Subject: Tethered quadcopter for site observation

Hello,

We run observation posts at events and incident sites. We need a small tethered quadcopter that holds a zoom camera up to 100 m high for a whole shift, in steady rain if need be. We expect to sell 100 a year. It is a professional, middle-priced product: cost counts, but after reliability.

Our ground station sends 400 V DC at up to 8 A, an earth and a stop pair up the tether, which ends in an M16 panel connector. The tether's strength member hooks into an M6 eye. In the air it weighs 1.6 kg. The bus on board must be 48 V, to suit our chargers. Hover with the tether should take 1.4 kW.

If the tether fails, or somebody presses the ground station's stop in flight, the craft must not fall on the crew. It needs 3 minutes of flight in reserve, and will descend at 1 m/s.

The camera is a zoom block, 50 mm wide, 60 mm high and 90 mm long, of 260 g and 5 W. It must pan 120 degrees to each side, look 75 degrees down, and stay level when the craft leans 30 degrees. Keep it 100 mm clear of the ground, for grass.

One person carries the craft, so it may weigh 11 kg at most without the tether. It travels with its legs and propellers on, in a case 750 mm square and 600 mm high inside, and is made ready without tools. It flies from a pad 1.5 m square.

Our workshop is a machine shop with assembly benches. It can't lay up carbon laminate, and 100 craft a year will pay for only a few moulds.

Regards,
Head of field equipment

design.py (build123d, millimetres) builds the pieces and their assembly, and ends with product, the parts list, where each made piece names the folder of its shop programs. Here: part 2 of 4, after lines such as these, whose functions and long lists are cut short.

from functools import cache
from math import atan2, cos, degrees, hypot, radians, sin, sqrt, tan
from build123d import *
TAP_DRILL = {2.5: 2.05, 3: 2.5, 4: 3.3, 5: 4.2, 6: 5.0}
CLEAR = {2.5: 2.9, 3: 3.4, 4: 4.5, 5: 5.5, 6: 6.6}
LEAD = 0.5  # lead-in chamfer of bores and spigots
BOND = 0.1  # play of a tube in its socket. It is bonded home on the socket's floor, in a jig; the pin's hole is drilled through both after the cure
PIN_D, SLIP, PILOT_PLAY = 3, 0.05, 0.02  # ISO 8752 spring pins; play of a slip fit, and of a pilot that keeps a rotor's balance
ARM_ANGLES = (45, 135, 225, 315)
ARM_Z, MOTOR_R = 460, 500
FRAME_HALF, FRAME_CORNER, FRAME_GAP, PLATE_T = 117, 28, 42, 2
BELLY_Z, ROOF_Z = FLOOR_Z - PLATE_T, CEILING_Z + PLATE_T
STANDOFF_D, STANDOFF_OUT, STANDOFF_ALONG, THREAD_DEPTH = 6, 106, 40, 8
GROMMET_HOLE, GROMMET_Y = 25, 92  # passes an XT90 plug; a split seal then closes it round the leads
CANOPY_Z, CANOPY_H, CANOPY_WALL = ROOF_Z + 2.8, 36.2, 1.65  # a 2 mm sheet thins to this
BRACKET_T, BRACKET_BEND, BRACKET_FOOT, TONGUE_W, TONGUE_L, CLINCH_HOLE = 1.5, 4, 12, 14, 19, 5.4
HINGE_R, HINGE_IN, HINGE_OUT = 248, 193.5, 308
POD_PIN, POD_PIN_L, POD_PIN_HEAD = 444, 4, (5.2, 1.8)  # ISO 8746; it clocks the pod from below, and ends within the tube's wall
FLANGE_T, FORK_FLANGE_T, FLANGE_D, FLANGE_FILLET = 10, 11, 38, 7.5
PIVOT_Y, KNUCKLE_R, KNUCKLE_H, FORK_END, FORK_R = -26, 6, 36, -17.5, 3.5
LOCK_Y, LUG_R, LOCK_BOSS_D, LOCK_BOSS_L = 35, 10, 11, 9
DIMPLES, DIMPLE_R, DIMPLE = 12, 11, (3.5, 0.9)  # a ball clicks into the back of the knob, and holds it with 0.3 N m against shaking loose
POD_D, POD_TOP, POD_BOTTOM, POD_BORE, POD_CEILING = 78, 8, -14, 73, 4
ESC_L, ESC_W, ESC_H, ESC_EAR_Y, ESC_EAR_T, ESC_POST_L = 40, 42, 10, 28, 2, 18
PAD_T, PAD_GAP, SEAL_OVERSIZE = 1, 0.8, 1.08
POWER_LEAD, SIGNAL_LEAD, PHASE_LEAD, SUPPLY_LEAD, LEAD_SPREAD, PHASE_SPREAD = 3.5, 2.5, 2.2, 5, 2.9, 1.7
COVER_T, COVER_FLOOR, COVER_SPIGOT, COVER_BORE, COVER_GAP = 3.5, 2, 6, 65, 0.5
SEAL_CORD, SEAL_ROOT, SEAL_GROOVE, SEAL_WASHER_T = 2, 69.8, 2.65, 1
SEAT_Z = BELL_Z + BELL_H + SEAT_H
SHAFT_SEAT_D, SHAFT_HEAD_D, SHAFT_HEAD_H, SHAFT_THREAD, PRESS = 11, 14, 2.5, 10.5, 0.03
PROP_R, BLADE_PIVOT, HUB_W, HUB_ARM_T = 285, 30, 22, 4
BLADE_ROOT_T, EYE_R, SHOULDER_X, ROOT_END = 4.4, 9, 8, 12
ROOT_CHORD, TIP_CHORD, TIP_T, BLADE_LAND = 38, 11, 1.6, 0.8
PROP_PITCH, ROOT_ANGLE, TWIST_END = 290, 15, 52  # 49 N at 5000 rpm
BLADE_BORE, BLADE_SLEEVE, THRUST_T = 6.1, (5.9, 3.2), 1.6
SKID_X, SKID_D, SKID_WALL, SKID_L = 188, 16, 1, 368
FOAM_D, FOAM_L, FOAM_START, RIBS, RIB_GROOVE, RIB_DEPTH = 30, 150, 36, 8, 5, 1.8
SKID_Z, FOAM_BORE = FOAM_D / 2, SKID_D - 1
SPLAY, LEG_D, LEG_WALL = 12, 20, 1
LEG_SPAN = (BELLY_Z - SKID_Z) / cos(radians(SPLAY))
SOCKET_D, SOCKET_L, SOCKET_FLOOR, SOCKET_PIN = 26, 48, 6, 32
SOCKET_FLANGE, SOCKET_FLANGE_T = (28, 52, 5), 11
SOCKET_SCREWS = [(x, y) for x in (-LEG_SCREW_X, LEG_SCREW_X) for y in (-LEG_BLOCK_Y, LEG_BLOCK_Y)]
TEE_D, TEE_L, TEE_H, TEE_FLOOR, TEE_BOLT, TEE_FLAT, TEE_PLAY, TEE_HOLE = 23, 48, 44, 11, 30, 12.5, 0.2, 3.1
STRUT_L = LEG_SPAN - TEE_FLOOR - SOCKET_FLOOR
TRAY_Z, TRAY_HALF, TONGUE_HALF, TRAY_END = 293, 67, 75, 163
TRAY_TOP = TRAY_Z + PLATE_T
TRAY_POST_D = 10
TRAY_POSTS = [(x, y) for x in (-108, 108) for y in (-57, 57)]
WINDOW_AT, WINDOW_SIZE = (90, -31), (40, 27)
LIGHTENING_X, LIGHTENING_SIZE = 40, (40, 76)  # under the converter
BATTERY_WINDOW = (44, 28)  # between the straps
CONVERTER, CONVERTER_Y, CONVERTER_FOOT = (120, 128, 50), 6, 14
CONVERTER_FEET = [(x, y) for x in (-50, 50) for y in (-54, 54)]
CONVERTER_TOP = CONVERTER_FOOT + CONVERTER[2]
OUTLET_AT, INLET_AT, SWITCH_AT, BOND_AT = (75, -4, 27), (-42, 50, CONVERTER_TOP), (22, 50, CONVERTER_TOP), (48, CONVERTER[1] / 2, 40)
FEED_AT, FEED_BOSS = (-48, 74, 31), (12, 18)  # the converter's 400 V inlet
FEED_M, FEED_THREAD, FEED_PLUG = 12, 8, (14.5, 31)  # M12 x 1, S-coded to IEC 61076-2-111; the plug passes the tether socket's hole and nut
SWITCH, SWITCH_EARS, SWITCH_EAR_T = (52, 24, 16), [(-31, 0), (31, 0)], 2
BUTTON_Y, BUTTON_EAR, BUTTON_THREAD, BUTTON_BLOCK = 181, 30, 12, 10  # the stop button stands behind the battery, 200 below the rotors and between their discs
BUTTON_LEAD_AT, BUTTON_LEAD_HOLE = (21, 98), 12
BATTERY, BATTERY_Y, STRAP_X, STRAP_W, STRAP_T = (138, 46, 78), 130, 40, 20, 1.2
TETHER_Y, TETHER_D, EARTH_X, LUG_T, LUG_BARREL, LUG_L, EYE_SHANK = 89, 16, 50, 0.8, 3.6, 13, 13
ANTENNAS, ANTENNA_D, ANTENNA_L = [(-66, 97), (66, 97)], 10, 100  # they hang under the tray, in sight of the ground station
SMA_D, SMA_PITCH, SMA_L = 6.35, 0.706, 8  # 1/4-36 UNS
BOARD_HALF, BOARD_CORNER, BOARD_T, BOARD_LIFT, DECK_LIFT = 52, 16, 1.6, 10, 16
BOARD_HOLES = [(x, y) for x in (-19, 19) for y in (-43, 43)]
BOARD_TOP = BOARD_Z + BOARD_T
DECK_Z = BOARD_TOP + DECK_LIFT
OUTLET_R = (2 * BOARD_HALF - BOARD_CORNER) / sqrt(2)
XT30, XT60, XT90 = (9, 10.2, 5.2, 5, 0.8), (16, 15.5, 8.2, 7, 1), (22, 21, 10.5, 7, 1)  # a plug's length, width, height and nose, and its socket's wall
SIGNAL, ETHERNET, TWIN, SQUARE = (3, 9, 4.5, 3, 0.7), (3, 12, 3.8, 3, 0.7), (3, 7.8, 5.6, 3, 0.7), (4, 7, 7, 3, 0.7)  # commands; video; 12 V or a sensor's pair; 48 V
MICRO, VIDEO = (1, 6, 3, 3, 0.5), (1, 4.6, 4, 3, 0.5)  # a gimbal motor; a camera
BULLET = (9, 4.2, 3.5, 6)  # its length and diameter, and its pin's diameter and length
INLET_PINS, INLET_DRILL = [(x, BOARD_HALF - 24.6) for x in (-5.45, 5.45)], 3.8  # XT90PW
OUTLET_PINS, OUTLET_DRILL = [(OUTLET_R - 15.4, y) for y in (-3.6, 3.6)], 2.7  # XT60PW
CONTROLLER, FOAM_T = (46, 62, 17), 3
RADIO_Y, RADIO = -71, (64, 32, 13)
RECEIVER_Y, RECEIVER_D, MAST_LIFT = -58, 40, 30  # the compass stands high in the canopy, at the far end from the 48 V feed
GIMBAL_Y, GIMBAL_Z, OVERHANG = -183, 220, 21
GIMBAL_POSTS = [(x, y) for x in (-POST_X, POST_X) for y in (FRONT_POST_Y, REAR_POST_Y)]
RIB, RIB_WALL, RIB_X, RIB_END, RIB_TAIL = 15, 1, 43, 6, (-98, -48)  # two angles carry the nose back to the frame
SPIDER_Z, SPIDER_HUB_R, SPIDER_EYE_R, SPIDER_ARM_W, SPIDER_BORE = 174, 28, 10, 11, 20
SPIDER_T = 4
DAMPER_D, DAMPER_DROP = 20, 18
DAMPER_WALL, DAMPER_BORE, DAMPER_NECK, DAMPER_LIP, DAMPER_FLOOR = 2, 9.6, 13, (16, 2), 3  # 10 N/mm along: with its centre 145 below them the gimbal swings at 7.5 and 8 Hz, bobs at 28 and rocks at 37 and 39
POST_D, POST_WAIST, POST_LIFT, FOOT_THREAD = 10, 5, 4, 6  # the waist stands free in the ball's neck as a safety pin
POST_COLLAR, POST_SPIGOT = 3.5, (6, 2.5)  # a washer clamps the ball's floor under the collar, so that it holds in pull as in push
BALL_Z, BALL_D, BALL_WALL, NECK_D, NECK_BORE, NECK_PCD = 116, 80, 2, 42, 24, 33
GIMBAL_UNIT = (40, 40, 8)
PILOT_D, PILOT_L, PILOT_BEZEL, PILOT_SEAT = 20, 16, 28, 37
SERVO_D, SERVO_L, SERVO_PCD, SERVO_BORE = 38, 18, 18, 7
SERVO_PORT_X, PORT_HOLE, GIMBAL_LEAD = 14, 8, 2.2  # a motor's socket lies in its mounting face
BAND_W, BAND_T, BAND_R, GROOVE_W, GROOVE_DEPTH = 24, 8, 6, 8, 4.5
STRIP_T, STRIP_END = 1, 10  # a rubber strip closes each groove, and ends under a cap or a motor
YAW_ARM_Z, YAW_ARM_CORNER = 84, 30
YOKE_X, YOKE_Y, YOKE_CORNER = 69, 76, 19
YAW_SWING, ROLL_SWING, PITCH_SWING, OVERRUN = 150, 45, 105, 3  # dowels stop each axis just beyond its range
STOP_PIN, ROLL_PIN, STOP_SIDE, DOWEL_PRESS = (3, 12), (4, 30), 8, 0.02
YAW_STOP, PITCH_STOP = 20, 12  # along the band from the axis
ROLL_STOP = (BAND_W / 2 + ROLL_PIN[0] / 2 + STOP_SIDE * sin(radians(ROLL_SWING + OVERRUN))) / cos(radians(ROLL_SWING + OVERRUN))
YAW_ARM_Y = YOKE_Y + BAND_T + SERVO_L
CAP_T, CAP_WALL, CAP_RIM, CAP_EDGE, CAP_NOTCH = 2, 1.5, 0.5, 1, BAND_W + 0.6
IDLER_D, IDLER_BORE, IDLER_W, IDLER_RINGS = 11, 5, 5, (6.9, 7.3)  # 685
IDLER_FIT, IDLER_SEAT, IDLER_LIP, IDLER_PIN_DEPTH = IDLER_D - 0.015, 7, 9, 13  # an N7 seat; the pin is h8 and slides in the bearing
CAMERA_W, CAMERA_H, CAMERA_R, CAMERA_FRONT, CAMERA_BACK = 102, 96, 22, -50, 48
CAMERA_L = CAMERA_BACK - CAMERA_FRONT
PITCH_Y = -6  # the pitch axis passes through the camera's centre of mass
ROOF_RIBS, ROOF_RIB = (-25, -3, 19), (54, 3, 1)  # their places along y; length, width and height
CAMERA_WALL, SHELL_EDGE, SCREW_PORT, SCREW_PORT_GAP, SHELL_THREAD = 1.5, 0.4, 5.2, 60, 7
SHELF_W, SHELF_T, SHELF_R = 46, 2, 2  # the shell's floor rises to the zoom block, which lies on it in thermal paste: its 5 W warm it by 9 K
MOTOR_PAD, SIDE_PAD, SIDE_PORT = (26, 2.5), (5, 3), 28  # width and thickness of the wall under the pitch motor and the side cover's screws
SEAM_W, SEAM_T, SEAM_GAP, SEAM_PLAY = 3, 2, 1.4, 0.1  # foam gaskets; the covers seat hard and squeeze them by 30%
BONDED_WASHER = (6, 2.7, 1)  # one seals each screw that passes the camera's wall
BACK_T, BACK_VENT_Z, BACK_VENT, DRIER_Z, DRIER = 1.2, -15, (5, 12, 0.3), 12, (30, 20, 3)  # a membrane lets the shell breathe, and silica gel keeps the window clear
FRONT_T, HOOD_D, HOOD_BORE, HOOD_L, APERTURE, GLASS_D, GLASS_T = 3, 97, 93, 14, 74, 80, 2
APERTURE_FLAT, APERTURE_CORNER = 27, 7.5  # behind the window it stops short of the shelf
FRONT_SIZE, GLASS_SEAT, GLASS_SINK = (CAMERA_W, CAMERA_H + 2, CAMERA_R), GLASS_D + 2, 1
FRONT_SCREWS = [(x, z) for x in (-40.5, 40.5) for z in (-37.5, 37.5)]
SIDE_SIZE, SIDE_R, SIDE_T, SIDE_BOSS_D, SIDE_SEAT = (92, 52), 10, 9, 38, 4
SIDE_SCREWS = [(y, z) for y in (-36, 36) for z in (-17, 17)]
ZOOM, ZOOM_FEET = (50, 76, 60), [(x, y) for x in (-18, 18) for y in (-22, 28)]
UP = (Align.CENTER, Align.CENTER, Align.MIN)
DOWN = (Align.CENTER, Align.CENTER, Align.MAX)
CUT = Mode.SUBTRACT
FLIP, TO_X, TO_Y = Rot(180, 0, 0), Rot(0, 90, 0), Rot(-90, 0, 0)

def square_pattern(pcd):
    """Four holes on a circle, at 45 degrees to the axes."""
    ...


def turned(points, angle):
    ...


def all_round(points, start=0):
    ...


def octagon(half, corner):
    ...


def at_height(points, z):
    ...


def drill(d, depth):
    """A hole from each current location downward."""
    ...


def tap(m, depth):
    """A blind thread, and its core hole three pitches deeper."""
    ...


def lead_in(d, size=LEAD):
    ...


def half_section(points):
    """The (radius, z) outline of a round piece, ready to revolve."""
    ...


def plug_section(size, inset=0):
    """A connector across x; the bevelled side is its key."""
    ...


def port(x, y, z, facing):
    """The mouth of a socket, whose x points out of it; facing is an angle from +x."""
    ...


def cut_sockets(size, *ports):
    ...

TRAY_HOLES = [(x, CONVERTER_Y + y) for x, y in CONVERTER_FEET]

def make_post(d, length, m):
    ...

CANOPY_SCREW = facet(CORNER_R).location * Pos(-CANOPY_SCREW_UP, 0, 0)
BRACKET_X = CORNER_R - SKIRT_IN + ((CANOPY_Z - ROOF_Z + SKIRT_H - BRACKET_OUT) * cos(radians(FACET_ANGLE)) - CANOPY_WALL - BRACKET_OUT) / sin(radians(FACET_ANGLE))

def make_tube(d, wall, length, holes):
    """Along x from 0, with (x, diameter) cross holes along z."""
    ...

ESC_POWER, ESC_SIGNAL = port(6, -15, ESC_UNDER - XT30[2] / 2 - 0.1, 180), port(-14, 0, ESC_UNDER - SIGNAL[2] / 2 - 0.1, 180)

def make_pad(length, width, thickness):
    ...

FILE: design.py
def blade_stations():
    """Along the span from the pivot: x, chord, thickness, edge thickness and the tangent of the blade angle."""
    tip, rows = PROP_R - BLADE_PIVOT, []
    for k in range(19):
        x = ROOT_END + (tip - ROOT_END) * k / 18
        out = (x - ROOT_END) / (tip - ROOT_END)
        t = min((x - ROOT_END) / (TWIST_END - ROOT_END), 1)
        blend = t * t * (3 - 2 * t)
        slope = min(PROP_PITCH / radians(360) / (x + BLADE_PIVOT), tan(radians(ROOT_ANGLE)))
        rows.append((x, ROOT_CHORD + (TIP_CHORD - ROOT_CHORD) * out, BLADE_ROOT_T + (TIP_T - BLADE_ROOT_T) * out,
                     BLADE_ROOT_T + (BLADE_LAND - BLADE_ROOT_T) * blend, slope * blend))
    return rows


def make_blade(hand):
    """Flat-bottomed aerofoil on a flat root. hand is 1 for a blade that runs toward +y, -1 for its mirror image.
    Blades are paired by their moment about the pivot, and each propeller is balanced to 1.5 g mm (G6.3) by sanding the heavier blade's underside."""
    camber = ((0.25, 0.5), (0.5, 0.88), (0.7, 1), (0.88, 0.72))  # share of the chord from the trailing edge, share of the height
    with BuildPart() as blade:
        for x, chord, thick, land, slope in blade_stations():
            def point(share, z):
                y = (share - 0.5) * chord
                return hand * y, y * slope + z
            with BuildSketch(Plane.YZ.offset(x)):
                with BuildLine():
                    Spline(point(0, land / 2), *[point(s, land / 2 + h * (thick - land)) for s, h in camber], point(1, land / 2))
                    Polyline(point(1, land / 2), point(1, -land / 2), point(0, -land / 2), point(0, land / 2))
                make_face()
        loft()
        with BuildSketch():
            Circle(EYE_R)
            half = ROOT_CHORD / 2
            Polygon((0, -EYE_R), (SHOULDER_X, -half), (ROOT_END, -half), (ROOT_END, half), (SHOULDER_X, half), (0, EYE_R), align=None)
            Circle(BLADE_BORE / 2, mode=CUT)
        extrude(amount=BLADE_ROOT_T / 2, both=True)
    return blade.part


def make_blade_ccw():
    return make_blade(1)


def make_blade_cw():
    return make_blade(-1)


# ---------------------------------------------------------------- landing gear and tray


def make_leg_socket():
    """z is the leg's axis; the face that meets the bottom plate slants through the origin."""
    with BuildPart() as socket:
        with BuildSketch(Plane.XY.offset(-SOCKET_FLANGE_T)):
            RectangleRounded(*SOCKET_FLANGE)
        extrude(amount=2 * SOCKET_FLANGE_T)
        Cylinder(SOCKET_D / 2, SOCKET_L, align=DOWN)
        with Locations(Rot(0, SPLAY, 0)):
            Box(80, 80, 40, align=UP, mode=CUT)
            with Locations(*SOCKET_SCREWS):
                drill(4, 2 * SOCKET_FLANGE_T)
        with Locations(Pos(0, 0, -SOCKET_L) * Rot(180, 0, 0)):
            drill(LEG_D + BOND, SOCKET_L - SOCKET_FLOOR)
            lead_in(LEG_D + BOND)
        with Locations(Pos(0, 0, -SOCKET_PIN) * Rot(0, 90, 0)):
            Hole(PIN_D / 2)
    return socket.part


STRUT_HOLES = [(TEE_BOLT - TEE_FLOOR, TEE_HOLE), (LEG_SPAN - SOCKET_PIN - TEE_FLOOR, PIN_D)]
SKID_HOLES = [(SKID_L / 2, TEE_HOLE)]


def make_leg_strut():
    return make_tube(LEG_D, LEG_WALL, STRUT_L, STRUT_HOLES)


def make_skid_tube():
    return make_tube(SKID_D, SKID_WALL, SKID_L, SKID_HOLES)


def make_skid_tee():
    """The skid runs along y through the origin; the leg stands along z."""
    with BuildPart() as tee:
        Cylinder(TEE_D / 2, TEE_L, rotation=(90, 0, 0))
        with Locations((0, 0, TEE_FLOOR + 3)):
            Cylinder(SOCKET_D / 2, TEE_H - TEE_FLOOR - 3, align=UP)
            Cone(TEE_D / 2 - 1, SOCKET_D / 2, TEE_FLOOR + 3, align=DOWN)
        with Locations((0, 0, 0), (0, 0, TEE_BOLT)):
            Cylinder(4.5, 2 * TEE_FLAT, rotation=(0, 90, 0))
            with Locations(Rot(0, 90, 0), Rot(0, -90, 0)):
                Hole(CLEAR[3] / 2)
                with Locations((0, 0, TEE_FLAT + 2)):
                    drill(8, 2)
        with Locations((0, 0, TEE_H)):
            drill(LEG_D + TEE_PLAY, TEE_H - TEE_FLOOR)
            lead_in(LEG_D + TEE_PLAY)
        with Locations(Rot(90, 0, 0), Rot(-90, 0, 0)), Locations((0, 0, TEE_L / 2)):
            drill(SKID_D + TEE_PLAY, TEE_L)
            lead_in(SKID_D + TEE_PLAY)
    return tee.part


def make_skid_sleeve():
    """Ribbed foam, a little tight on the tube."""
    r, bore = FOAM_D / 2, FOAM_BORE / 2
    grooves = [(r - deep, FOAM_L * k / RIBS + along) for k in range(1, RIBS)
               for deep, along in ((0, -RIB_GROOVE / 2), (RIB_DEPTH, -0.7), (RIB_DEPTH, 0.7), (0, RIB_GROOVE / 2))]
    with BuildPart() as sleeve:
        revolve(half_section([(bore, 0), (r - 2, 0), (r, 2), *grooves, (r, FOAM_L - 2), (r - 2, FOAM_L), (bore, FOAM_L)]))
    return sleeve.part


def make_tray_post():
    return make_post(TRAY_POST_D, BELLY_Z - TRAY_TOP, 4)


STRAP_SLOTS = [(x, BATTERY_Y + side * (BATTERY[1] + STRAP_T) / 2) for x in (-STRAP_X, STRAP_X) for side in (-1, 1)]


def make_tray():
    with BuildPart() as tray:
        with BuildSketch() as outline:
            Rectangle(2 * FRAME_HALF, 2 * TRAY_HALF)
            Rectangle(2 * TONGUE_HALF, TRAY_END, align=(Align.CENTER, Align.MIN))
            Rectangle(BUTTON_EAR, BUTTON_Y + BUTTON_EAR / 2, align=(Align.CENTER, Align.MIN))
            fillet(outline.vertices(), 9)
            with Locations(WINDOW_AT, (-WINDOW_AT[0], WINDOW_AT[1])):
                RectangleRounded(*WINDOW_SIZE, 10, mode=CUT)
            with Locations((-LIGHTENING_X, CONVERTER_Y), (LIGHTENING_X, CONVERTER_Y)):
                RectangleRounded(*LIGHTENING_SIZE, 10, mode=CUT)
            with Locations((0, BATTERY_Y)):
                RectangleRounded(*BATTERY_WINDOW, 10, mode=CUT)
            with Locations(*STRAP_SLOTS):
                SlotOverall(STRAP_W + 4, 3, mode=CUT)
            with Locations(*TRAY_POSTS, *TRAY_HOLES, (EARTH_X, TETHER_Y)):
                Circle(CLEAR[4] / 2, mode=CUT)
            with Locations((0, TETHER_Y), (0, BUTTON_Y)):
                Circle((TETHER_D + 0.4) / 2, mode=CUT)
            with Locations(BUTTON_LEAD_AT):
                Circle(BUTTON_LEAD_HOLE / 2, mode=CUT)
            with Locations((0, 0), *ANTENNAS):
                Circle(CLEAR[6] / 2, mode=CUT)
        extrude(amount=PLATE_T)
    return tray.part


def make_battery_pad():
    return make_pad(BATTERY[0], BATTERY[1] - 6, PLATE_T)


SUPPLY_PORTS = [Pos(*at) * Rot(0, -90, 0) for at in (OUTLET_AT, INLET_AT)]
STATUS_PORT, SENSE_PORT = (port(x, CONVERTER[1] / 2, CONVERTER_TOP - 14, 90) for x in (-20, -35))
STOP_PORT = port(10, SWITCH[1] / 2, SWITCH[2] / 2, 90)
BUTTON_PORT = port(0, -BUTTON_BLOCK / 2, -BUTTON_THREAD - BUTTON_BLOCK / 2, -90)
FEED_PORT = Pos(*FEED_AT) * TO_X
SWITCH_HOLES = [(SWITCH_AT[0] + x, SWITCH_AT[1] + y) for x, y in SWITCH_EARS]


def make_converter():
    """Finned case on four feet, with a fan on top and the 48 V outlet on its right. At the rear are the 400 V inlet, the battery's inlet, two small sockets and the earth screw."""
    (w, l, h), top = CONVERTER, CONVERTER_TOP
    with BuildPart() as case:
        with BuildSketch(Plane.XY.offset(CONVERTER_FOOT)):
            RectangleRounded(w, l, 5)
        extrude(amount=h)
        with Locations((0, -14, top)), GridLocations(8, 0, 14, 1):
            Box(5, l - 28, 16, align=DOWN, mode=CUT)
        with Locations((0, -14, top)):
            Box(60, 60, 12, align=UP)
            with Locations((0, 0, 12)):
                drill(56, 9)
                Cylinder(12, 9, align=DOWN)
                with PolarLocations(19, 7), Locations((0, 0, -4.5)):
                    Box(16, 11, 1, rotation=(30, 0, 0))
        with Locations(*CONVERTER_FEET):
            Cylinder(5, CONVERTER_FOOT, align=UP)
            with Locations(Rot(180, 0, 0)):
                drill(4, 9)
        with Locations((OUTLET_AT[0] - 4, *OUTLET_AT[1:])):
            Box(23, 25, 12, align=DOWN)
        cut_sockets(XT90, *SUPPLY_PORTS)
        cut_sockets(SIGNAL, STATUS_PORT)
        cut_sockets(TWIN, SENSE_PORT)
        with Locations(Pos(*FEED_AT) * Pos(0, FEED_BOSS[1] / 2, 0)):
            Box(FEED_BOSS[0], 1.5 * FEED_BOSS[1], FEED_BOSS[1], align=(Align.MAX, Align.MAX, Align.CENTER))
        with Locations(FEED_PORT):
            Cylinder(FEED_M / 2, FEED_THREAD, align=UP)
            with Locations((0, 0, FEED_THREAD)):
                drill(FEED_M - 3, FEED_THREAD)
        with Locations(*at_height(SWITCH_HOLES, top)):
            drill(3, THREAD_DEPTH)
        with Locations(Pos(*BOND_AT) * TO_Y):
            drill(4, THREAD_DEPTH)
    return case.part


def make_feed_plug():
    """The end of the tether socket's 400 V lead. Its coupling nut stands on z = 0, and its contacts are shrouded sockets."""
    d, length = FEED_PLUG
    with BuildPart() as plug:
        revolve(half_section([(0, length), (SUPPLY_LEAD / 2 + 1.5, length), (d / 2 - 1, length - 8), (d / 2 - 1, 12), (d / 2, 12), (d / 2, 0),
                              (FEED_M / 2, 0), (FEED_M / 2, FEED_THREAD), (FEED_M / 2 - 1.6, FEED_THREAD), (FEED_M / 2 - 1.6, 1), (0, 1)]))
    return plug.part


def make_stop_button():
    """A mushroom on an M16 panel thread, its bezel on z = 0 and its socket below."""
    with BuildPart() as button:
        revolve(half_section([(0, 18), (7, 17.5), (12, 15), (12, 10), (6, 10), (6, 4), (10, 4), (10, 0), (TETHER_D / 2, 0), (TETHER_D / 2, -BUTTON_THREAD), (0, -BUTTON_THREAD)]))
        with Locations((0, 0, -BUTTON_THREAD)):
            Box(BUTTON_BLOCK, BUTTON_BLOCK, BUTTON_BLOCK, align=DOWN)
        cut_sockets(TWIN, BUTTON_PORT)
    return button.part


def make_main_switch():
    """Potted, on two ears, with its on button on top and the socket for the tether's stop pair at the rear."""
    length, width, height = SWITCH
    with BuildPart() as switch:
        with BuildSketch():
            SlotCenterToCenter(2 * SWITCH_EARS[1][0], 10)
            with Locations(*SWITCH_EARS):
                Circle(CLEAR[3] / 2, mode=CUT)
        extrude(amount=SWITCH_EAR_T)
        with BuildSketch():
            RectangleRounded(length, width, 3)
        extrude(amount=height)
        with Locations((12, 0, height)):
            Cylinder(6, 2, align=UP)
        cut_sockets(SIGNAL, STOP_PORT)
    return switch.part


def make_antenna():
    """Hangs below z = 0 from its SMA bulkhead thread."""
    with BuildPart() as antenna:
        Cylinder(ANTENNA_D / 2, ANTENNA_L, align=DOWN)
        fillet(antenna.edges().sort_by(Axis.Z)[0], 4)
        Cylinder(SMA_D / 2, SMA_L, align=UP)
    return antenna.part


def make_battery():
    with BuildPart() as pack:
        Box(*BATTERY, align=UP)
        fillet(pack.edges().filter_by(Axis.X), 3)
    return pack.part


def make_battery_strap():
    """Round the battery and the tray; the tray's underside is z = 0."""
    h = 2 * PLATE_T + BATTERY[2]
    with BuildPart() as strap:
        with BuildSketch(Plane.YZ), Locations((0, h / 2)):
            RectangleRounded(BATTERY[1] + 2 * STRAP_T, h + 2 * STRAP_T, STRAP_T + 0.5)
            RectangleRounded(BATTERY[1], h, 0.5, mode=CUT)
        extrude(amount=STRAP_W / 2, both=True)
    return strap.part


def make_tether_eye():
    """DIN 580 M6, collar at z = 0, ring above."""
    with BuildPart() as eye:
        Cylinder(8.5, 5, align=UP)
        with Locations((0, 0, 14)):
            Torus(11, 3, rotation=(90, 0, 0))
        Cylinder(3, EYE_SHANK, align=DOWN)
    return eye.part


def make_tether_socket():
    """Round panel socket, flange at z = 0, mouth above."""
    with BuildPart() as socket:
        Cylinder(11, 3, align=UP)
        Cylinder(9, 15, align=UP)
        Cylinder(TETHER_D / 2, 14, align=DOWN)
        with Locations((0, 0, 15)):
            drill(14, 9)
    return socket.part


def make_earth_lug():
    """Its barrel points to -x."""
    with BuildPart() as lug:
        with BuildSketch():
            Circle(4)
            Rectangle(LUG_L, LUG_BARREL - 1, align=(Align.MAX, Align.CENTER))
            Circle(4.3 / 2, mode=CUT)
        extrude(amount=LUG_T)
        with Locations(Pos(-LUG_L, 0, LUG_BARREL / 2 + 0.1) * Rot(0, 90, 0)):
            Cylinder(LUG_BARREL / 2, 6, align=UP)
    return lug.part


# ---------------------------------------------------------------- avionics


def make_power_board():
    with BuildPart() as board:
        with BuildSketch():
            Polygon(*octagon(BOARD_HALF, BOARD_CORNER), align=None)
            with Locations(*BOARD_HOLES):
                Circle(3.2 / 2, mode=CUT)
            with Locations(*INLET_PINS):
                Circle(INLET_DRILL / 2, mode=CUT)
            with Locations(*all_round(OUTLET_PINS, ARM_ANGLES[0])):
                Circle(OUTLET_DRILL / 2, mode=CUT)
        extrude(amount=BOARD_T)
    return board.part


def make_avionics_deck():
    x, y = BOARD_HOLES[-1]
    with BuildPart() as deck:
        with BuildSketch():
            RectangleRounded(2 * x + 10, 2 * y + 10, 5)
            RectangleRounded(22, 40, 6, mode=CUT)
            with Locations(*BOARD_HOLES):
                Circle(CLEAR[3] / 2, mode=CUT)
        extrude(amount=PLATE_T)
    return deck.part


def make_damping_pad():
    return make_pad(CONTROLLER[0] - 2, CONTROLLER[1] - 2, FOAM_T)


MAST_HOLES, DECK_HOLES = BOARD_HOLES[::2], BOARD_HOLES[1::2]


def make_receiver_deck():
    """Stands on two long standoffs over the avionics deck's front holes, and is the antenna's ground plane."""
    x, y = MAST_HOLES[1]
    with BuildPart() as deck:
        with BuildSketch():
            with Locations((0, y)):
                SlotCenterToCenter(2 * x, 10)
            with Locations((0, RECEIVER_Y)):
                Circle(RECEIVER_D / 2 + 1)
            with Locations(*MAST_HOLES):
                Circle(CLEAR[3] / 2, mode=CUT)
        extrude(amount=PLATE_T)
    return deck.part


CONTROLLER_PORTS = [port(side * CONTROLLER[0] / 2, 11 * k, CONTROLLER[2] / 2 - 1, 90 - 90 * side)  # four arms, power board, converter, radio, receiver, gimbal, main switch
                    for side, k in ((1, 2), (-1, 2), (-1, -2), (1, -2), (1, 0), (1, 1), (1, -1), (-1, 0), (-1, -1), (-1, 1))]
CONTROLLER_PLUGS, RADIO_PLUGS = [SIGNAL] * len(CONTROLLER_PORTS), [SIGNAL, TWIN, ETHERNET]
RADIO_PORTS = [port(x, y, RADIO[2] / 2 - 1, facing) for x, y, facing in ((RADIO[0] / 2, 6, 0), (-RADIO[0] / 2, 6, 180), (8, RADIO[1] / 2, 90))]  # commands, 12 V, Ethernet
RADIO_JACKS = [port(side * RADIO[0] / 2, -6, RADIO[2] / 2 - 1, 90 - 90 * side) for side in (-1, 1)]


def make_cased_unit(size, plugs, mouths, jacks=()):
    """A boxed module with small sockets and SMA jacks."""
    length, width, height = size
    with BuildPart() as unit:
        with BuildSketch():
            RectangleRounded(length, width, 4)
        extrude(amount=height)
        chamfer(unit.edges().group_by(Axis.Z)[-1], 1.5)
        for plug, mouth in zip(plugs, mouths):
            cut_sockets(plug, mouth)
        for jack in jacks:
            with Locations(jack * TO_X):
                Cylinder(SMA_D / 2, SMA_L, align=UP)
    return unit.part


def make_receiver():
    with BuildPart() as puck:
        Cylinder(RECEIVER_D / 2, 13, align=UP)
        fillet(puck.edges().sort_by(Axis.Z)[-1], 4)
    return puck.part


def make_plug(size):
    length, _, _, nose, wall = size
    with BuildPart() as plug:
        extrude(plug_section(size), length)
        extrude(plug_section(size, wall - PRESS / 2), -nose)
    return plug.part


def make_socket(size):
    with BuildPart() as socket:
        extrude(plug_section(size), -size[0])
        cut_sockets(size, Pos())
    return socket.part


def make_bullet():
    """A sleeved motor plug; its pin points to -x."""
    length, d, pin_d, pin_l = BULLET
    with BuildPart() as bullet, Locations(TO_X):
        Cylinder(d / 2, length, align=UP)
        Cylinder((pin_d + PRESS) / 2, pin_l, align=DOWN)
    return bullet.part


def make_grommet(leads):
    """Split, so that it closes round leads that have their plugs on. Its groove takes a plate that lies on z = 0."""
    r = GROMMET_HOLE / 2
    with BuildPart() as grommet:
        revolve(half_section([(0, -2), (r + 1, -2), (r + 1, 0), (r, 0), (r, PLATE_T), (r + 1, PLATE_T), (r + 1, PLATE_T + 2), (0, PLATE_T + 2)]))
        for bore, x, y in leads:
            with Locations((x, y)):
                Hole(bore / 2)
    return grommet.part


REAR_LEADS = [(SUPPLY_LEAD, -3.2, -1), (SUPPLY_LEAD, 3.2, -1), (SIGNAL_LEAD, -6, 5), (SIGNAL_LEAD, 6, 5), (SIGNAL_LEAD, 0, 6), (SIGNAL_LEAD, -9, 0)]  # d, x, y: 48 V, two coax, converter, main switch
FRONT_LEADS = [(3, -5, 0), (SIGNAL_LEAD, 0, 0), (SIGNAL_LEAD, 5, 0)]  # 48 V, commands, Ethernet
ARM_LEADS = [(d, *turned([(LEAD_SPREAD, 0)], a)[0]) for d, a in ((POWER_LEAD, -150), (POWER_LEAD, -30), (SIGNAL_LEAD, 90))]  # d, y, z
PHASE_LEADS = [(PHASE_LEAD, *turned([(PHASE_SPREAD, 0)], a)[0]) for a in (0, 120, 240)]  # d, x, y


def make_cable_bush(d, length, leads):
    """Split, and drawn free: a hole of diameter d squeezes it onto the leads. The flange bears on z = 0."""
    with BuildPart() as bush:
        Cylinder(d / 2 * SEAL_OVERSIZE + 0.6, 1, align=UP)
        Cylinder(d / 2 * SEAL_OVERSIZE, length, align=DOWN)
        chamfer(bush.edges().sort_by(Axis.Z)[0], 0.6)
        for bore, x, y in leads:
            with Locations((x, y)):
                Hole(bore / 2)
    return bush.part


# ---------------------------------------------------------------- gimbal

POST_TOP = BELLY_Z - RIB_WALL
POST_L = POST_TOP - GIMBAL_Z - SPIDER_Z + DAMPER_DROP
POST_SHOULDER = POST_L - DAMPER_DROP - SPIDER_T - DAMPER_LIP[1] - POST_LIFT
YAW_DECK_Z = YAW_ARM_Z + BAND_T + SERVO_L


def make_gimbal_post():
    """Hangs from a nose rib at z = 0."""
    r, waist, spigot, under = POST_D / 2, POST_WAIST / 2, POST_SPIGOT[0] / 2, POST_SPIGOT[1] - POST_L
    with BuildPart() as post:
        revolve(half_section([(0, 0), (r, 0), (r, -POST_SHOULDER), (waist, -POST_SHOULDER), (waist, under + POST_COLLAR), (r, under + POST_COLLAR),
                              (r, under + LEAD), (r - LEAD, under), (spigot, under), (spigot, -POST_L), (0, -POST_L)]))
        tap(3, THREAD_DEPTH)
        with Locations(Pos(0, 0, -POST_L) * FLIP):
            tap(3, FOOT_THREAD)
    return post.part


def make_damper():
    """A hollow rubber ball with a pierced floor, the only link between post and plate. The plate lies on z = 0, between two lips."""
    lip, lip_t = DAMPER_LIP
    centre, floor = (0, 0, DAMPER_WALL - DAMPER_D / 2), (0, 0, DAMPER_FLOOR - DAMPER_DROP)
    with BuildPart() as damper:
        with Locations(centre):
            Sphere(DAMPER_D / 2)
        with Locations((0, 0, 0), (0, 0, SPIDER_T + lip_t)):
            Cylinder(lip / 2, lip_t, align=DOWN)
        with Locations((0, 0, SPIDER_T)):
            Cylinder(DAMPER_NECK / 2, SPIDER_T + DAMPER_DROP, align=DOWN)
        with Locations(centre):
            Sphere(DAMPER_D / 2 - DAMPER_WALL, mode=CUT)
        Hole(DAMPER_BORE / 2)
        with Locations(floor):
            Cylinder(DAMPER_NECK / 2 - 1, DAMPER_FLOOR, align=DOWN)
        Hole(POST_SPIGOT[0] / 2)
    return damper.part


def make_damper_plate():
    with BuildPart() as plate:
        with BuildSketch() as outline:
            Circle(SPIDER_HUB_R)
            for corner in GIMBAL_POSTS:
                SlotCenterPoint(Vector(corner) / 2, corner, SPIDER_ARM_W)
            fillet([v for v in outline.vertices() if abs(Vector(v).length - SPIDER_HUB_R) < 0.01 and abs(v.Y) > 1], 10)
            with Locations(*GIMBAL_POSTS):
                Circle(SPIDER_EYE_R)
                Circle(DAMPER_NECK / 2, mode=CUT)
            with Locations(*square_pattern(NECK_PCD)):
                Circle(CLEAR[3] / 2, mode=CUT)
            Circle(SPIDER_BORE / 2, mode=CUT)
        extrude(amount=SPIDER_T)
    return plate.part


GIMBAL_PORTS = [port(x, GIMBAL_UNIT[1] / 2, GIMBAL_UNIT[2] / 2, 90) for x in (-12, -2.5, 9.5)]  # 48 V, commands, Ethernet
NECK_PORTS = [Pos(4.5 * k, y, 0) * TO_X for k, y in ((-1, 3.5), (0, 3.5), (1, 3.5), (1, -3.5), (0, -3.5))]  # zoom block, roll, pitch, yaw, pilot camera
GIMBAL_PLUGS, NECK_PLUGS = [SQUARE, SIGNAL, ETHERNET], [VIDEO, MICRO, MICRO, MICRO, VIDEO]

def make_gimbal_controller():
    """The craft's three leads plug into its rear, and the gimbal's own five into its underside, over the neck."""
    with BuildPart() as unit:
        with BuildSketch():
            RectangleRounded(*GIMBAL_UNIT[:2], 4)
            with Locations(*square_pattern(NECK_PCD)):
                Circle(CLEAR[3] / 2, mode=CUT)
        extrude(amount=GIMBAL_UNIT[2])
        for plug, mouth in zip(GIMBAL_PLUGS + NECK_PLUGS, GIMBAL_PORTS + NECK_PORTS):
            cut_sockets(plug, mouth)
    return unit.part


def stop_pin(along):
    """A stop pin's radius and its angle from +x, as the piece that it stops sees it."""
    return hypot(along, STOP_SIDE), degrees(atan2(along, -STOP_SIDE))


def make_yaw_housing():
    """A ball on a neck, about the ball's centre. The yaw motor hangs under a deck inside; the pilot camera looks out in front; a lug in the floor is the yaw stop."""
    r, top, deck = BALL_D / 2, SPIDER_Z - BALL_Z, YAW_DECK_Z - BALL_Z
    rim = deck - SERVO_L + 0.5
    pin_r, pin_angle = stop_pin(YAW_STOP)
    track = pin_r + STOP_PIN[0] / 2 + 1
    with BuildPart() as housing:
        with BuildSketch(Plane.XZ) as section:
            Circle(r)
            Rectangle(NECK_D, top, align=(Align.CENTER, Align.MIN))
            fillet([v for v in section.vertices() if 0 < v.Y < r and abs(abs(v.X) - NECK_D / 2) < 0.01], 8)
            Circle(r - BALL_WALL, mode=CUT)
            Rectangle(NECK_D - 2 * BALL_WALL, top - 9, align=(Align.CENTER, Align.MIN), mode=CUT)
            Rectangle(NECK_BORE, top, align=(Align.CENTER, Align.MIN), mode=CUT)
            for z in (deck, rim):
                with Locations((0, z)):
                    Rectangle(2 * sqrt(r * r - z * z) - 0.2, 3, align=(Align.CENTER, Align.MIN))
            with Locations((0, deck)):
                Rectangle(2 * track, r, align=(Align.CENTER, Align.MAX), mode=CUT)
            with Locations((0, rim)):
                Rectangle(BALL_D, BALL_D + top, align=Align.MIN, mode=Mode.INTERSECT)
        revolve()
        with BuildSketch(Plane.XY.offset(rim)):
            Rectangle(track + 1, 2 * pin_r * sin(radians(YAW_SWING + OVERRUN)) - STOP_PIN[0], rotation=pin_angle, align=(Align.MAX, Align.CENTER))
            Circle(SERVO_D / 2 + 0.5, mode=CUT)
        extrude(amount=3)
        with Locations(Rot(90, 0, 0)), Locations((0, 0, PILOT_SEAT)):
            Cylinder(PILOT_BEZEL / 2, 4, align=DOWN)
            Cylinder(r, 10, align=UP, mode=CUT)
            drill(PILOT_D + 0.4, PILOT_L + 0.5)
        with Locations((0, 0, deck + 3)):
            drill(SERVO_BORE + 3, 3)
            with Locations(*square_pattern(SERVO_PCD)):
                drill(CLEAR[2.5], 3)
            with Locations((SERVO_PORT_X, 0)):
                drill(PORT_HOLE, 3)
        with Locations(*at_height(square_pattern(NECK_PCD), top)):
            drill(4, 9)  # heat-set inserts M3
    return housing.part


def make_pilot_camera():
    with BuildPart() as camera:
        Cylinder(PILOT_D / 2, PILOT_L, align=DOWN)
        Cone(PILOT_BEZEL / 2, PILOT_BEZEL / 2 - 2, 3, align=UP)
        with Locations((0, 0, 3)):
            lead_in(16, 1.5)
    return camera.part


SERVO_PORT = Pos(SERVO_PORT_X, 0, 0) * TO_X


def make_servo_case():
    """Fixed part of a gimbal motor, mounting face at z = 0."""
    with BuildPart() as case:
        Cylinder(SERVO_D / 2, 6, align=UP)
        Cylinder(SERVO_D / 2 - 3, SERVO_L - 5.5, align=UP)
        Hole(SERVO_BORE / 2 + 1)
        with Locations(Rot(180, 0, 0)), Locations(*square_pattern(SERVO_PCD)):
            drill(2.5, 5.5)
        cut_sockets(MICRO, SERVO_PORT)
    return case.part


def make_servo_output():
    with BuildPart() as output:
        with Locations((0, 0, SERVO_L)):
            Cylinder(SERVO_D / 2, SERVO_L - 6.5, align=DOWN)
        Cylinder(SERVO_D / 2 - 2.7, SERVO_L - 5, align=UP, mode=CUT)
        with Locations((0, 0, SERVO_L)):
            Cylinder(SERVO_BORE / 2 + 0.95, SERVO_L - 1, align=DOWN)
            Hole(SERVO_BORE / 2)
            with Locations(*square_pattern(SERVO_PCD)):
                drill(2.5, 5)
    return output.part


def band_edge(line, out):
    """The corners of a band's inner line, moved outward (to its right); each bend is of 45 degrees."""
    ways = [(Vector(b) - Vector(a)).normalized() for a, b in zip(line, line[1:])]
    normals = [Vector(w.Y, -w.X) for w in ways]
    mitres = [(a + b) / (1 + a.dot(b)) for a, b in zip([normals[0], *normals], [*normals, normals[-1]])]
    return [Vector(p) + m * out for p, m in zip(line, mitres)]


def band(line, start, end):
    """The strip of a gimbal arm that lies between start and end outside its inner line."""
    inner, outer = band_edge(line, start), band_edge(line, end)
    with BuildSketch() as strip:
        with BuildLine():
            FilletPolyline(*inner, radius=BAND_R + start)
            FilletPolyline(*outer, radius=BAND_R + end)
            Line(inner[0], outer[0])
            Line(inner[-1], outer[-1])
        make_face()
    return strip.sketch


YAW_ARM_LINE = [(YAW_ARM_Y, -BAND_W / 2), (YAW_ARM_Y, YAW_ARM_Z - YAW_ARM_CORNER), (YAW_ARM_Y - YAW_ARM_CORNER, YAW_ARM_Z), (OVERHANG - BAND_W / 2, YAW_ARM_Z)]
YOKE_LINE = [(YOKE_X, -BAND_W / 2), (YOKE_X, YOKE_Y - YOKE_CORNER), (YOKE_X - YOKE_CORNER, YOKE_Y),
             (YOKE_CORNER - YOKE_X, YOKE_Y), (-YOKE_X, YOKE_Y - YOKE_CORNER), (-YOKE_X, -BAND_W / 2)]


def make_gimbal_arm(line, motors, stops, idler=None):
    """A band with round ends, lying in the xy plane. It carries the first motor's case, and hangs on the second one's output.
    The leads lie side by side in a groove of its outer face, from one hollow shaft to the next."""
    with BuildPart() as arm:
        extrude(band(line, 0, BAND_T), BAND_W / 2, both=True)
        for end in (motors[0], idler or motors[1]):
            with BuildSketch(Plane(end)):
                Rectangle(BAND_W, 2 * BAND_W, align=(Align.MAX, Align.CENTER))
                Circle(BAND_W / 2, mode=CUT)
            extrude(amount=BAND_T, mode=CUT)
        extrude(band(line, BAND_T - GROOVE_DEPTH, BAND_T + 1), GROOVE_W / 2, both=True, mode=CUT)
        with Locations(*[face * Pos(0, 0, BAND_T) for face in motors]):
            drill(SERVO_BORE, BAND_T)
            with Locations(*square_pattern(SERVO_PCD)):
                drill(CLEAR[2.5], BAND_T)
        with Locations(*[motors[0] * Pos(x, 0, BAND_T) for x in (0, SERVO_PORT_X)]):
            drill(PORT_HOLE, BAND_T)
        for place, d in stops:
            with Locations(place):
                drill(d - DOWEL_PRESS, BAND_T)
        if idler:
            with Locations(idler * Pos(0, 0, BAND_T)):
                drill(IDLER_FIT, IDLER_SEAT)
                lead_in(IDLER_FIT)
                drill(IDLER_LIP, BAND_T)
                with Locations(*square_pattern(SERVO_PCD)):
                    drill(2.5, BAND_T)
    return arm.part


def pad(x, y, outward, inward):
    """A motor's place on the inner face of a band: z points out through the band, x along it away from its end."""
    return Plane((x, y, 0), x_dir=(*inward, 0), z_dir=(*outward, 0)).location


YAW_ARM_PADS = [pad(YAW_ARM_Y, 0, (1, 0), (0, 1)), pad(OVERHANG, YAW_ARM_Z, (0, 1), (1, 0))]
YOKE_PADS = [pad(YOKE_X, 0, (1, 0), (0, 1)), pad(0, YOKE_Y, (0, 1), (1, 0))]
IDLER_PAD = pad(-YOKE_X, 0, (-1, 0), (0, 1))
YAW_DOWEL, PITCH_DOWEL = YAW_ARM_PADS[1] * Pos(YAW_STOP, STOP_SIDE, BAND_T), IDLER_PAD * Pos(PITCH_STOP, STOP_SIDE, BAND_T)
ROLL_DOWELS = [YAW_ARM_PADS[0] * Pos(ROLL_STOP, side * STOP_SIDE, BAND_T) for side in (-1, 1)]  # the yoke's edges meet them
YAW_ARM_STOPS, YOKE_STOPS = [(YAW_DOWEL, STOP_PIN[0]), *[(place, ROLL_PIN[0]) for place in ROLL_DOWELS]], [(PITCH_DOWEL, STOP_PIN[0])]


def make_yaw_arm():
    return make_gimbal_arm(YAW_ARM_LINE, YAW_ARM_PADS, YAW_ARM_STOPS)


def make_yoke():
    return make_gimbal_arm(YOKE_LINE, YOKE_PADS, YOKE_STOPS, IDLER_PAD)


def make_groove_strip(line, last):
    """Lies flush in a band's groove, from STRIP_END past the axis at the line's start to STRIP_END short of the axis at x = last."""
    (x, _), *corners, (_, y) = line[:4]
    with BuildPart() as strip:
        extrude(band([(x, STRIP_END), *corners, (last + STRIP_END, y)], BAND_T - STRIP_T, BAND_T), GROOVE_W / 2, both=True)
    return strip.part


def make_motor_cap():
    """A cup over a band's end, notched for the band on its +x side; the band's inner face is z = 0."""
    with BuildPart() as cap:
        with Locations((0, 0, BAND_T + CAP_T)):
            Cylinder(SERVO_D / 2, BAND_T + CAP_T - CAP_RIM, align=DOWN)
        chamfer(cap.edges().sort_by(Axis.Z)[-1], CAP_EDGE)
        Cylinder(SERVO_D / 2 - CAP_WALL, BAND_T, align=UP, mode=CUT)
        Box(SERVO_D, CAP_NOTCH, BAND_T, align=(Align.MIN, Align.CENTER, Align.MIN), mode=CUT)
        with Locations(*square_pattern(SERVO_PCD)):
            Hole(CLEAR[2.5] / 2)
    return cap.part


def shell_outline():
    """The camera from the front, with the channel under its shelf."""
    with BuildSketch() as outline:
        RectangleRounded(CAMERA_W, CAMERA_H, CAMERA_R)
        with Locations((0, -ZOOM[2] / 2 - SHELF_T)):
            Rectangle(SHELF_W, CAMERA_H, align=(Align.CENTER, Align.MAX), mode=CUT)
        fillet([v for v in outline.vertices() if abs(abs(v.X) - SHELF_W / 2) < 0.01 and v.Y > 1 - CAMERA_H / 2], SHELF_R)
        fillet([v for v in outline.vertices() if abs(abs(v.X) - SHELF_W / 2) < 0.01 and v.Y < 1 - CAMERA_H / 2], 2 * SHELF_R)
    return outline.sketch


def within(shape, by):
    """What lies so far inside a sketch's edge."""
    with BuildSketch() as inside:
        add(shape)
        offset(amount=-by)
    return inside.sketch


def shell_section():
    """The shell's profile: shelf, pads in both side walls, a land on the roof for its ribs, and four open screw ports."""
    side, half_gap = CAMERA_W / 2, SCREW_PORT_GAP / 2
    ports = [Pos(x, y) * Rot(0, 0, corner) for (x, y), corner in zip(FRONT_SCREWS, (225, 135, 315, 45))]
    with BuildSketch() as section:
        add(shell_outline())
        add(within(shell_outline(), CAMERA_WALL), mode=CUT)
        with Locations((0, -ZOOM[2] / 2)):
            Rectangle(SHELF_W - 2 * SHELF_R, SHELF_T, align=(Align.CENTER, Align.MAX))
        with Locations((side, 0)):
            Rectangle(*MOTOR_PAD[::-1], align=(Align.MAX, Align.CENTER))
        with Locations(*[(-side, z) for _, z in SIDE_SCREWS[:2]]):
            Rectangle(*SIDE_PAD[::-1], align=(Align.MIN, Align.CENTER))
        with Locations((0, CAMERA_H / 2)):
            Rectangle(ROOF_RIB[0], ROOF_RIB[2], align=(Align.CENTER, Align.MIN))
        with Locations(*ports):
            Circle(SCREW_PORT / 2)
            Rectangle(SCREW_PORT - 0.2, CAMERA_WALL, align=(Align.MIN, Align.CENTER))
            Circle(TAP_DRILL[2.5] / 2, mode=CUT)
            Polygon((0, 0), *[turned([(-SCREW_PORT, 0)], a)[0] for a in (-half_gap, half_gap)], align=None, mode=CUT)
        fillet([v for v in section.vertices() if any((Vector(v) - at.position).length < SCREW_PORT for at in ports)], SHELL_EDGE)
    return section.sketch


SHELL_SIDES = [Pos(side * CAMERA_W / 2, 0, CAMERA_FRONT) * Rot(0, 90 * side, 0) for side in (1, -1)]  # z points out of the wall
SHELL_AXIS = [wall * Pos(side * PITCH_Y, 0) for wall, side in zip(SHELL_SIDES, (1, -1))]
SHELL_FEET = [(x, -ZOOM[2] / 2 - SHELF_T, CAMERA_FRONT - y) for x, y in ZOOM_FEET]
ROOF_EDGES = [0, *[CAMERA_FRONT - y + side * ROOF_RIB[1] / 2 for y in ROOF_RIBS for side in (1, -1)], -CAMERA_L]
ROOF_BAYS = list(zip(ROOF_EDGES[::2], ROOF_EDGES[1::2]))


def make_camera_body():
    """An alloy shell that runs back from z = 0, and cools the zoom block. Its rims stand back from the screw ports, on which the covers seat.
    The pitch motor is screwed to its right wall from inside, through a port in the left one."""
    with BuildPart() as body:
        extrude(shell_section(), -CAMERA_L)
        with BuildSketch(Plane.XY, Plane.XY.offset(SEAM_GAP - CAMERA_L)):
            Rectangle(2 * CAMERA_W, 2 * CAMERA_H)
            add(within(shell_outline(), SEAM_W + SEAM_PLAY), mode=CUT)
        extrude(amount=-SEAM_GAP, mode=CUT)
        for start, end in ROOF_BAYS:
            with Locations((0, CAMERA_H / 2, start)):
                Box(CAMERA_W, ROOF_RIB[2], start - end, align=(Align.CENTER, Align.MIN, Align.MAX), mode=CUT)
        with Locations(Pos(), Pos(0, 0, -CAMERA_L) * FLIP), Locations(*FRONT_SCREWS):
            drill(2.5, SHELL_THREAD)
        with Locations(SHELL_AXIS[0]):
            drill(SERVO_BORE, MOTOR_PAD[1])
            with Locations(*square_pattern(SERVO_PCD)):
                drill(CLEAR[2.5], MOTOR_PAD[1])
        with Locations(SHELL_AXIS[1]):
            drill(SIDE_PORT, SIDE_PAD[1])
        with Locations(SHELL_SIDES[1]), Locations(*SIDE_SCREWS):
            drill(2.5, SIDE_PAD[1])
        with Locations(*SHELL_FEET), Locations(Rot(90, 0, 0)):
            drill(CLEAR[2.5], SHELF_T)
    return body.part


def make_seam_gasket(shape):
    with BuildPart() as gasket:
        with BuildSketch():
            add(shape)
            add(within(shape, SEAM_W), mode=CUT)
        extrude(amount=SEAM_T)
    return gasket.part


def make_shell_gasket():
    return make_seam_gasket(shell_outline())


def side_outline():
    with BuildSketch() as outline:
        RectangleRounded(*SIDE_SIZE[::-1], SIDE_R)
    return outline.sketch


def make_side_gasket():
    return make_seam_gasket(side_outline())


def make_camera_back():
    with BuildPart() as back:
        with BuildSketch():
            add(shell_outline())
            with Locations(*FRONT_SCREWS):
                Circle(CLEAR[2.5] / 2, mode=CUT)
            with Locations((0, BACK_VENT_Z)):
                Circle(BACK_VENT[0] / 2, mode=CUT)
        extrude(amount=BACK_T)
    return back.part


def make_camera_side():
    """Closes the port and carries the idler pin; the ends of a groove in its boss are the pitch stops. It stands on z = 0, its long side along y.
    Its gasket lies in a rebate round port and screws, and paint shuts its pores."""
    boss, swing = YOKE_X - CAMERA_W / 2 - 1, PITCH_SWING + OVERRUN
    pin_r, pin_angle = stop_pin(PITCH_STOP)
    with BuildPart() as cover:
        extrude(side_outline(), SIDE_T)
        chamfer(cover.edges().group_by(Axis.Z)[-1], 3)
        with BuildSketch():
            add(side_outline())
            add(within(side_outline(), SEAM_W + 3 * SEAM_PLAY), mode=CUT)
        extrude(amount=SEAM_GAP, mode=CUT)
        with Locations((0, PITCH_Y)):
            Cylinder(SIDE_BOSS_D / 2, boss, align=UP)
            Cylinder(SIDE_PORT / 2 - 0.2, CAMERA_WALL, align=DOWN)  # pilot in the port
        with BuildSketch(Plane.XY.offset(boss)):
            with BuildLine(mode=Mode.PRIVATE) as track:
                CenterArc((0, PITCH_Y), pin_r, pin_angle - swing, 2 * swing)
            SlotArc(track.edge(), STOP_PIN[0] + 0.6)
        extrude(amount=BAND_T - STOP_PIN[1], mode=CUT)
        with Locations((0, PITCH_Y, boss)):
            drill(IDLER_BORE + 0.2, IDLER_PIN_DEPTH)  # the pin is bonded in, in line with the pitch motor
        with Locations(*[(z, y, SIDE_T) for y, z in SIDE_SCREWS]):
            drill(BONDED_WASHER[0] + 0.6, SIDE_T - SIDE_SEAT)
            drill(CLEAR[2.5], SIDE_T)
    return cover.part


def aperture_outline():
    with BuildSketch() as outline:
        Circle(APERTURE / 2)
        with Locations((0, -APERTURE_FLAT)):
            Rectangle(APERTURE, APERTURE, align=(Align.CENTER, Align.MAX), mode=CUT)
        fillet(outline.vertices().group_by(Axis.Y)[0], APERTURE_CORNER)
    return outline.sketch


def make_camera_front():
    """Plate and lens hood in one; its back is z = 0."""
    with BuildPart() as front:
        with BuildSketch():
            RectangleRounded(*FRONT_SIZE)
        extrude(amount=FRONT_T)
        Cylinder(HOOD_D / 2, FRONT_T + HOOD_L, align=UP)
        with Locations((0, 0, FRONT_T + HOOD_L)):
            drill(HOOD_BORE, HOOD_L)
            drill(GLASS_SEAT, HOOD_L + GLASS_SINK)
        extrude(aperture_outline(), FRONT_T, mode=CUT)
        with Locations(*FRONT_SCREWS):
            Hole(CLEAR[2.5] / 2)
    return front.part


def make_disc(d, thickness):
    with BuildPart() as disc:
        Cylinder(d / 2, thickness, align=UP)
    return disc.part


ZOOM_PORT = port(ZOOM[0] / 2, PITCH_Y, 0, 0)


def make_zoom_block():
    with BuildPart() as block:
        with Locations((0, 4, 0)):
            Box(*ZOOM)
        chamfer(block.edges().filter_by(Axis.Y), 3)
        with Locations(Pos(0, CAMERA_FRONT + 2, 0) * Rot(90, 0, 0)):
            Cylinder(24, 16, align=DOWN)
            lead_in(38, 3)
        with Locations(*[Pos(x, y, -ZOOM[2] / 2) * Rot(180, 0, 0) for x, y in ZOOM_FEET]):
            drill(2.5, 5.5)
        cut_sockets(VIDEO, ZOOM_PORT)
    return block.part


# ---------------------------------------------------------------- standard parts

KEY = {2.5: 2, 3: 2.5, 4: 3, 5: 4}


@cache
def make_cap_screw(m, length):
    """ISO 4762"""
    with BuildPart() as screw:
        Cylinder({2.5: 4.5, 3: 5.5, 4: 7}[m] / 2, m, align=UP)
        Cylinder(m / 2, length, align=DOWN)
        with BuildSketch(Plane.XY.offset(m)):
            RegularPolygon(KEY[m] / 2, 6, major_radius=False)
        extrude(amount=-0.55 * m, mode=CUT)
    return screw.part


@cache
def make_button_screw(m, length):
    """ISO 7380"""
    r, h = 0.95 * m, 0.55 * m
    with BuildPart() as screw:
        revolve(half_section([(0, h), (0.45 * r, h), (0.9 * r, 0.4 * h), (r, 0.15 * h), (r, 0), (m / 2, 0), (m / 2, -length), (0, -length)]))
        with BuildSketch(Plane.XY.offset(h)):
            RegularPolygon(0.31 * m, 6, major_radius=False)
        extrude(amount=-0.6 * h, mode=CUT)
    return screw.part


@cache
def make_flat_screw(m, length):
    """ISO 10642"""
    with BuildPart() as screw:
        revolve(half_section([(0, 0), (1.12 * m, 0), (m / 2, -0.62 * m), (m / 2, -length), (0, -length)]))
        with BuildSketch():
            RegularPolygon(0.31 * m, 6, major_radius=False)
        extrude(amount=-0.44 * m, mode=CUT)
    return screw.part


@cache
def make_nut(m, flats, hexagon, height):
    with BuildPart() as nut:
        with BuildSketch():
            RegularPolygon(flats / 2, 6, major_radius=False)
        extrude(amount=hexagon)
        Cylinder(0.46 * flats, height, align=UP)
        Hole(m / 2)
    return nut.part


def make_hex_standoff(length, stud=0):
    """M3, 5.5 across flats, standing on z = 0: tapped through, or tapped above with a stud below."""
    with BuildPart() as standoff:
        with BuildSketch():
            RegularPolygon(5.5 / 2, 6, major_radius=False)
        extrude(amount=length)
        with Locations((0, 0, length)):
            drill(3, THREAD_DEPTH if stud else length)
        if stud:
            Cylinder(3 / 2, stud, align=DOWN)
    return standoff.part


def make_dowel(d, length):
    """ISO 2338"""
    with BuildPart() as dowel:
        Cylinder(d / 2, length, align=UP)
        chamfer(dowel.edges().filter_by(GeomType.CIRCLE), d / 10)
    return dowel.part


@cache
def make_spring_pin(d, length):
    """ISO 8752, as it sits: still a little wider than its drilled hole."""
    with BuildPart() as pin:
        Cylinder(d / 2 + 0.04, length, align=UP)
        chamfer(pin.edges().filter_by(GeomType.CIRCLE), d / 10)
        Hole(0.3 * d)
        Box(d, d / 10, length, align=(Align.MIN, Align.CENTER, Align.MIN), mode=CUT)
    return pin.part


def make_grooved_pin():
    """ISO 8746, its round head on z = 0; the ridges make it a little wider than its hole."""
    r, head, high = PIN_D / 2 + 0.04, POD_PIN_HEAD[0] / 2, POD_PIN_HEAD[1]
    with BuildPart() as pin:
        with BuildSketch(Plane.XZ):
            with BuildLine():
                Polyline((head, 0), (r, 0), (r, 0.3 - POD_PIN_L), (r - 0.3, -POD_PIN_L), (0, -POD_PIN_L), (0, high))
                TangentArc((0, high), (head, 0), tangent=(1, 0))
            make_face()
        revolve()
    return pin.part


def make_insert(m, length):
    with BuildPart() as insert:
        Cylinder((m + 1) / 2, length, align=DOWN)
        Hole(m / 2)
    return insert.part


def make_clinch_nut():
    with BuildPart() as nut:
        Cylinder(7.9 / 2, 2, align=UP)
        Cylinder(CLINCH_HOLE / 2, 0.9, align=DOWN)
        Hole(4 / 2)
    return nut.part


def make_o_ring():
    with BuildPart() as ring:
        Torus((SEAL_ROOT + POD_BORE) / 4, SEAL_CORD / 2)
    return ring.part


# ---------------------------------------------------------------- where things stand

ARMS = [Rot(0, 0, a) * Pos(0, 0, ARM_Z) for a in ARM_ANGLES]
HANDS = (1, -1, 1, -1)  # 1: the rotor turns anticlockwise from above
HINGES = [arm * Pos(HINGE_R, 0, 0) for arm in ARMS]
PIVOTS = [hinge * Pos(0, PIVOT_Y, 0) for hinge in HINGES]
LOCKS = [hinge * Pos(FLANGE_T, LOCK_Y, 0) * TO_X for hinge in HINGES]
PLUNGERS = [lock * Pos(0, -DIMPLE_R, 0) for lock in LOCKS]
PODS = [arm * Pos(MOTOR_R, 0, 0) for arm in ARMS]
ESCS = [pod * Pos(0, 0, POD_CEILING) for pod in PODS]
COVERS = [pod * Pos(0, 0, POD_BOTTOM - COVER_GAP) for pod in PODS]
MOTORS = [pod * Pos(0, 0, POD_TOP) for pod in PODS]
PROPS = [motor * Pos(0, 0, SEAT_Z) * Rot(0, 0, 90) for motor in MOTORS]
BLADES = [prop * Rot(0, 0, a) * Pos(BLADE_PIVOT, 0, 0) for prop in PROPS for a in (0, 180)]
BRACKETS = [Rot(0, 0, a) * Pos(BRACKET_X, 0, ROOF_Z) for a in ARM_ANGLES]
CANOPY_SCREWS = [Rot(0, 0, a) * Pos(0, 0, CANOPY_Z) * CANOPY_SCREW for a in ARM_ANGLES]
LEGS = [Rot(0, 0, a) * Pos(SKID_X, 0, SKID_Z) * Rot(0, -SPLAY, 0) for a in (0, 180)]
SKID_ENDS = [leg * Rot(0, 0, a) * TO_Y for leg in LEGS for a in (0, 180)]
OUTLETS = [Rot(0, 0, a) * Pos(OUTLET_R, 0, BOARD_TOP + XT60[2] / 2) for a in ARM_ANGLES]
INLET = Rot(0, 0, 90) * Pos(BOARD_HALF, 0, BOARD_TOP + XT90[2] / 2)
POWER_UNIT, EARTH = Pos(0, CONVERTER_Y, TRAY_TOP), Pos(EARTH_X, TETHER_Y, TRAY_TOP)
MAIN_SWITCH, BOND_SCREW = POWER_UNIT * Pos(*SWITCH_AT), POWER_UNIT * Pos(*BOND_AT) * TO_Y * Rot(0, 0, 180)
LUGS = [EARTH * Pos(0, 0, LUG_T), EARTH * Pos(0, 0, 2 * LUG_T) * Rot(0, 0, 180), BOND_SCREW * Pos(0, 0, LUG_T)]
BUTTON, FEED = Pos(0, BUTTON_Y, TRAY_TOP), POWER_UNIT * FEED_PORT
FLIGHT_UNIT, RADIO_UNIT = Pos(0, 0, DECK_Z + PLATE_T + FOAM_T), Pos(0, RADIO_Y, ROOF_Z)
YAW_AXIS = Pos(0, GIMBAL_Y, GIMBAL_Z)
GIMBAL = YAW_AXIS * Pos(0, -OVERHANG, 0)
CAMERA = GIMBAL * Pos(0, -PITCH_Y, 0)
SPIDER = YAW_AXIS * Pos(0, 0, SPIDER_Z)
GIMBAL_BOX = SPIDER * Pos(0, 0, SPIDER_T)
YAW_ARM = GIMBAL * Plane.YZ.location
SERVOS = [YAW_AXIS * Pos(0, 0, YAW_DECK_Z) * FLIP, YAW_ARM * YAW_ARM_PADS[0] * FLIP, GIMBAL * YOKE_PADS[0] * FLIP]
CAPS = [YAW_ARM * YAW_ARM_PADS[0], GIMBAL * YOKE_PADS[0], GIMBAL * IDLER_PAD]
LEFT_SIDE = CAMERA * Pos(-CAMERA_W / 2, 0, 0) * Rot(0, -90, 0)
FRONT = CAMERA * Pos(0, CAMERA_FRONT, 0) * Rot(90, 0, 0)
REAR = FRONT * Pos(0, 0, -CAMERA_L)
CAMERA_SCREWS = [place * Pos(x, y) for place, points in (  # the seats under their washers: pitch motor, zoom block, side, front and back
    (SERVOS[2] * Pos(0, 0, SERVO_L + MOTOR_PAD[1]), square_pattern(SERVO_PCD)), (CAMERA * Pos(0, 0, -ZOOM[2] / 2 - SHELF_T) * FLIP, [(x, -y) for x, y in ZOOM_FEET]),
    (LEFT_SIDE * Pos(0, 0, SIDE_SEAT), [(z, y) for y, z in SIDE_SCREWS]), (FRONT * Pos(0, 0, FRONT_T), FRONT_SCREWS), (REAR * FLIP * Pos(0, 0, BACK_T), FRONT_SCREWS)) for x, y in points]
SOCKETS = [(plug, host, place * mouth) for host, place, plugs, mouths in (
    *[(f"Speed controller-{k + 1}", esc, [SIGNAL], [ESC_SIGNAL]) for k, esc in enumerate(ESCS)], ("Flight controller-1", FLIGHT_UNIT, CONTROLLER_PLUGS, CONTROLLER_PORTS),
    ("Radio-1", RADIO_UNIT, RADIO_PLUGS, RADIO_PORTS), ("Converter-1", POWER_UNIT, [SIGNAL, TWIN], [STATUS_PORT, SENSE_PORT]),
    ("Main switch-1", MAIN_SWITCH, [SIGNAL], [STOP_PORT]), ("Stop button-1", BUTTON, [TWIN], [BUTTON_PORT]),
    *[(f"Gimbal motor case-{k + 1}", servo, [MICRO], [SERVO_PORT]) for k, servo in enumerate(SERVOS)], ("Zoom block-1", CAMERA, [VIDEO], [ZOOM_PORT]),
    ("Gimbal controller-1", GIMBAL_BOX, GIMBAL_PLUGS + NECK_PLUGS, GIMBAL_PORTS + NECK_PORTS)) for plug, mouth in zip(plugs, mouths)]
SERVO_HOLES = square_pattern(SERVO_PCD)
ESC_EARS = [(0, ESC_EAR_Y), (0, -ESC_EAR_Y)]
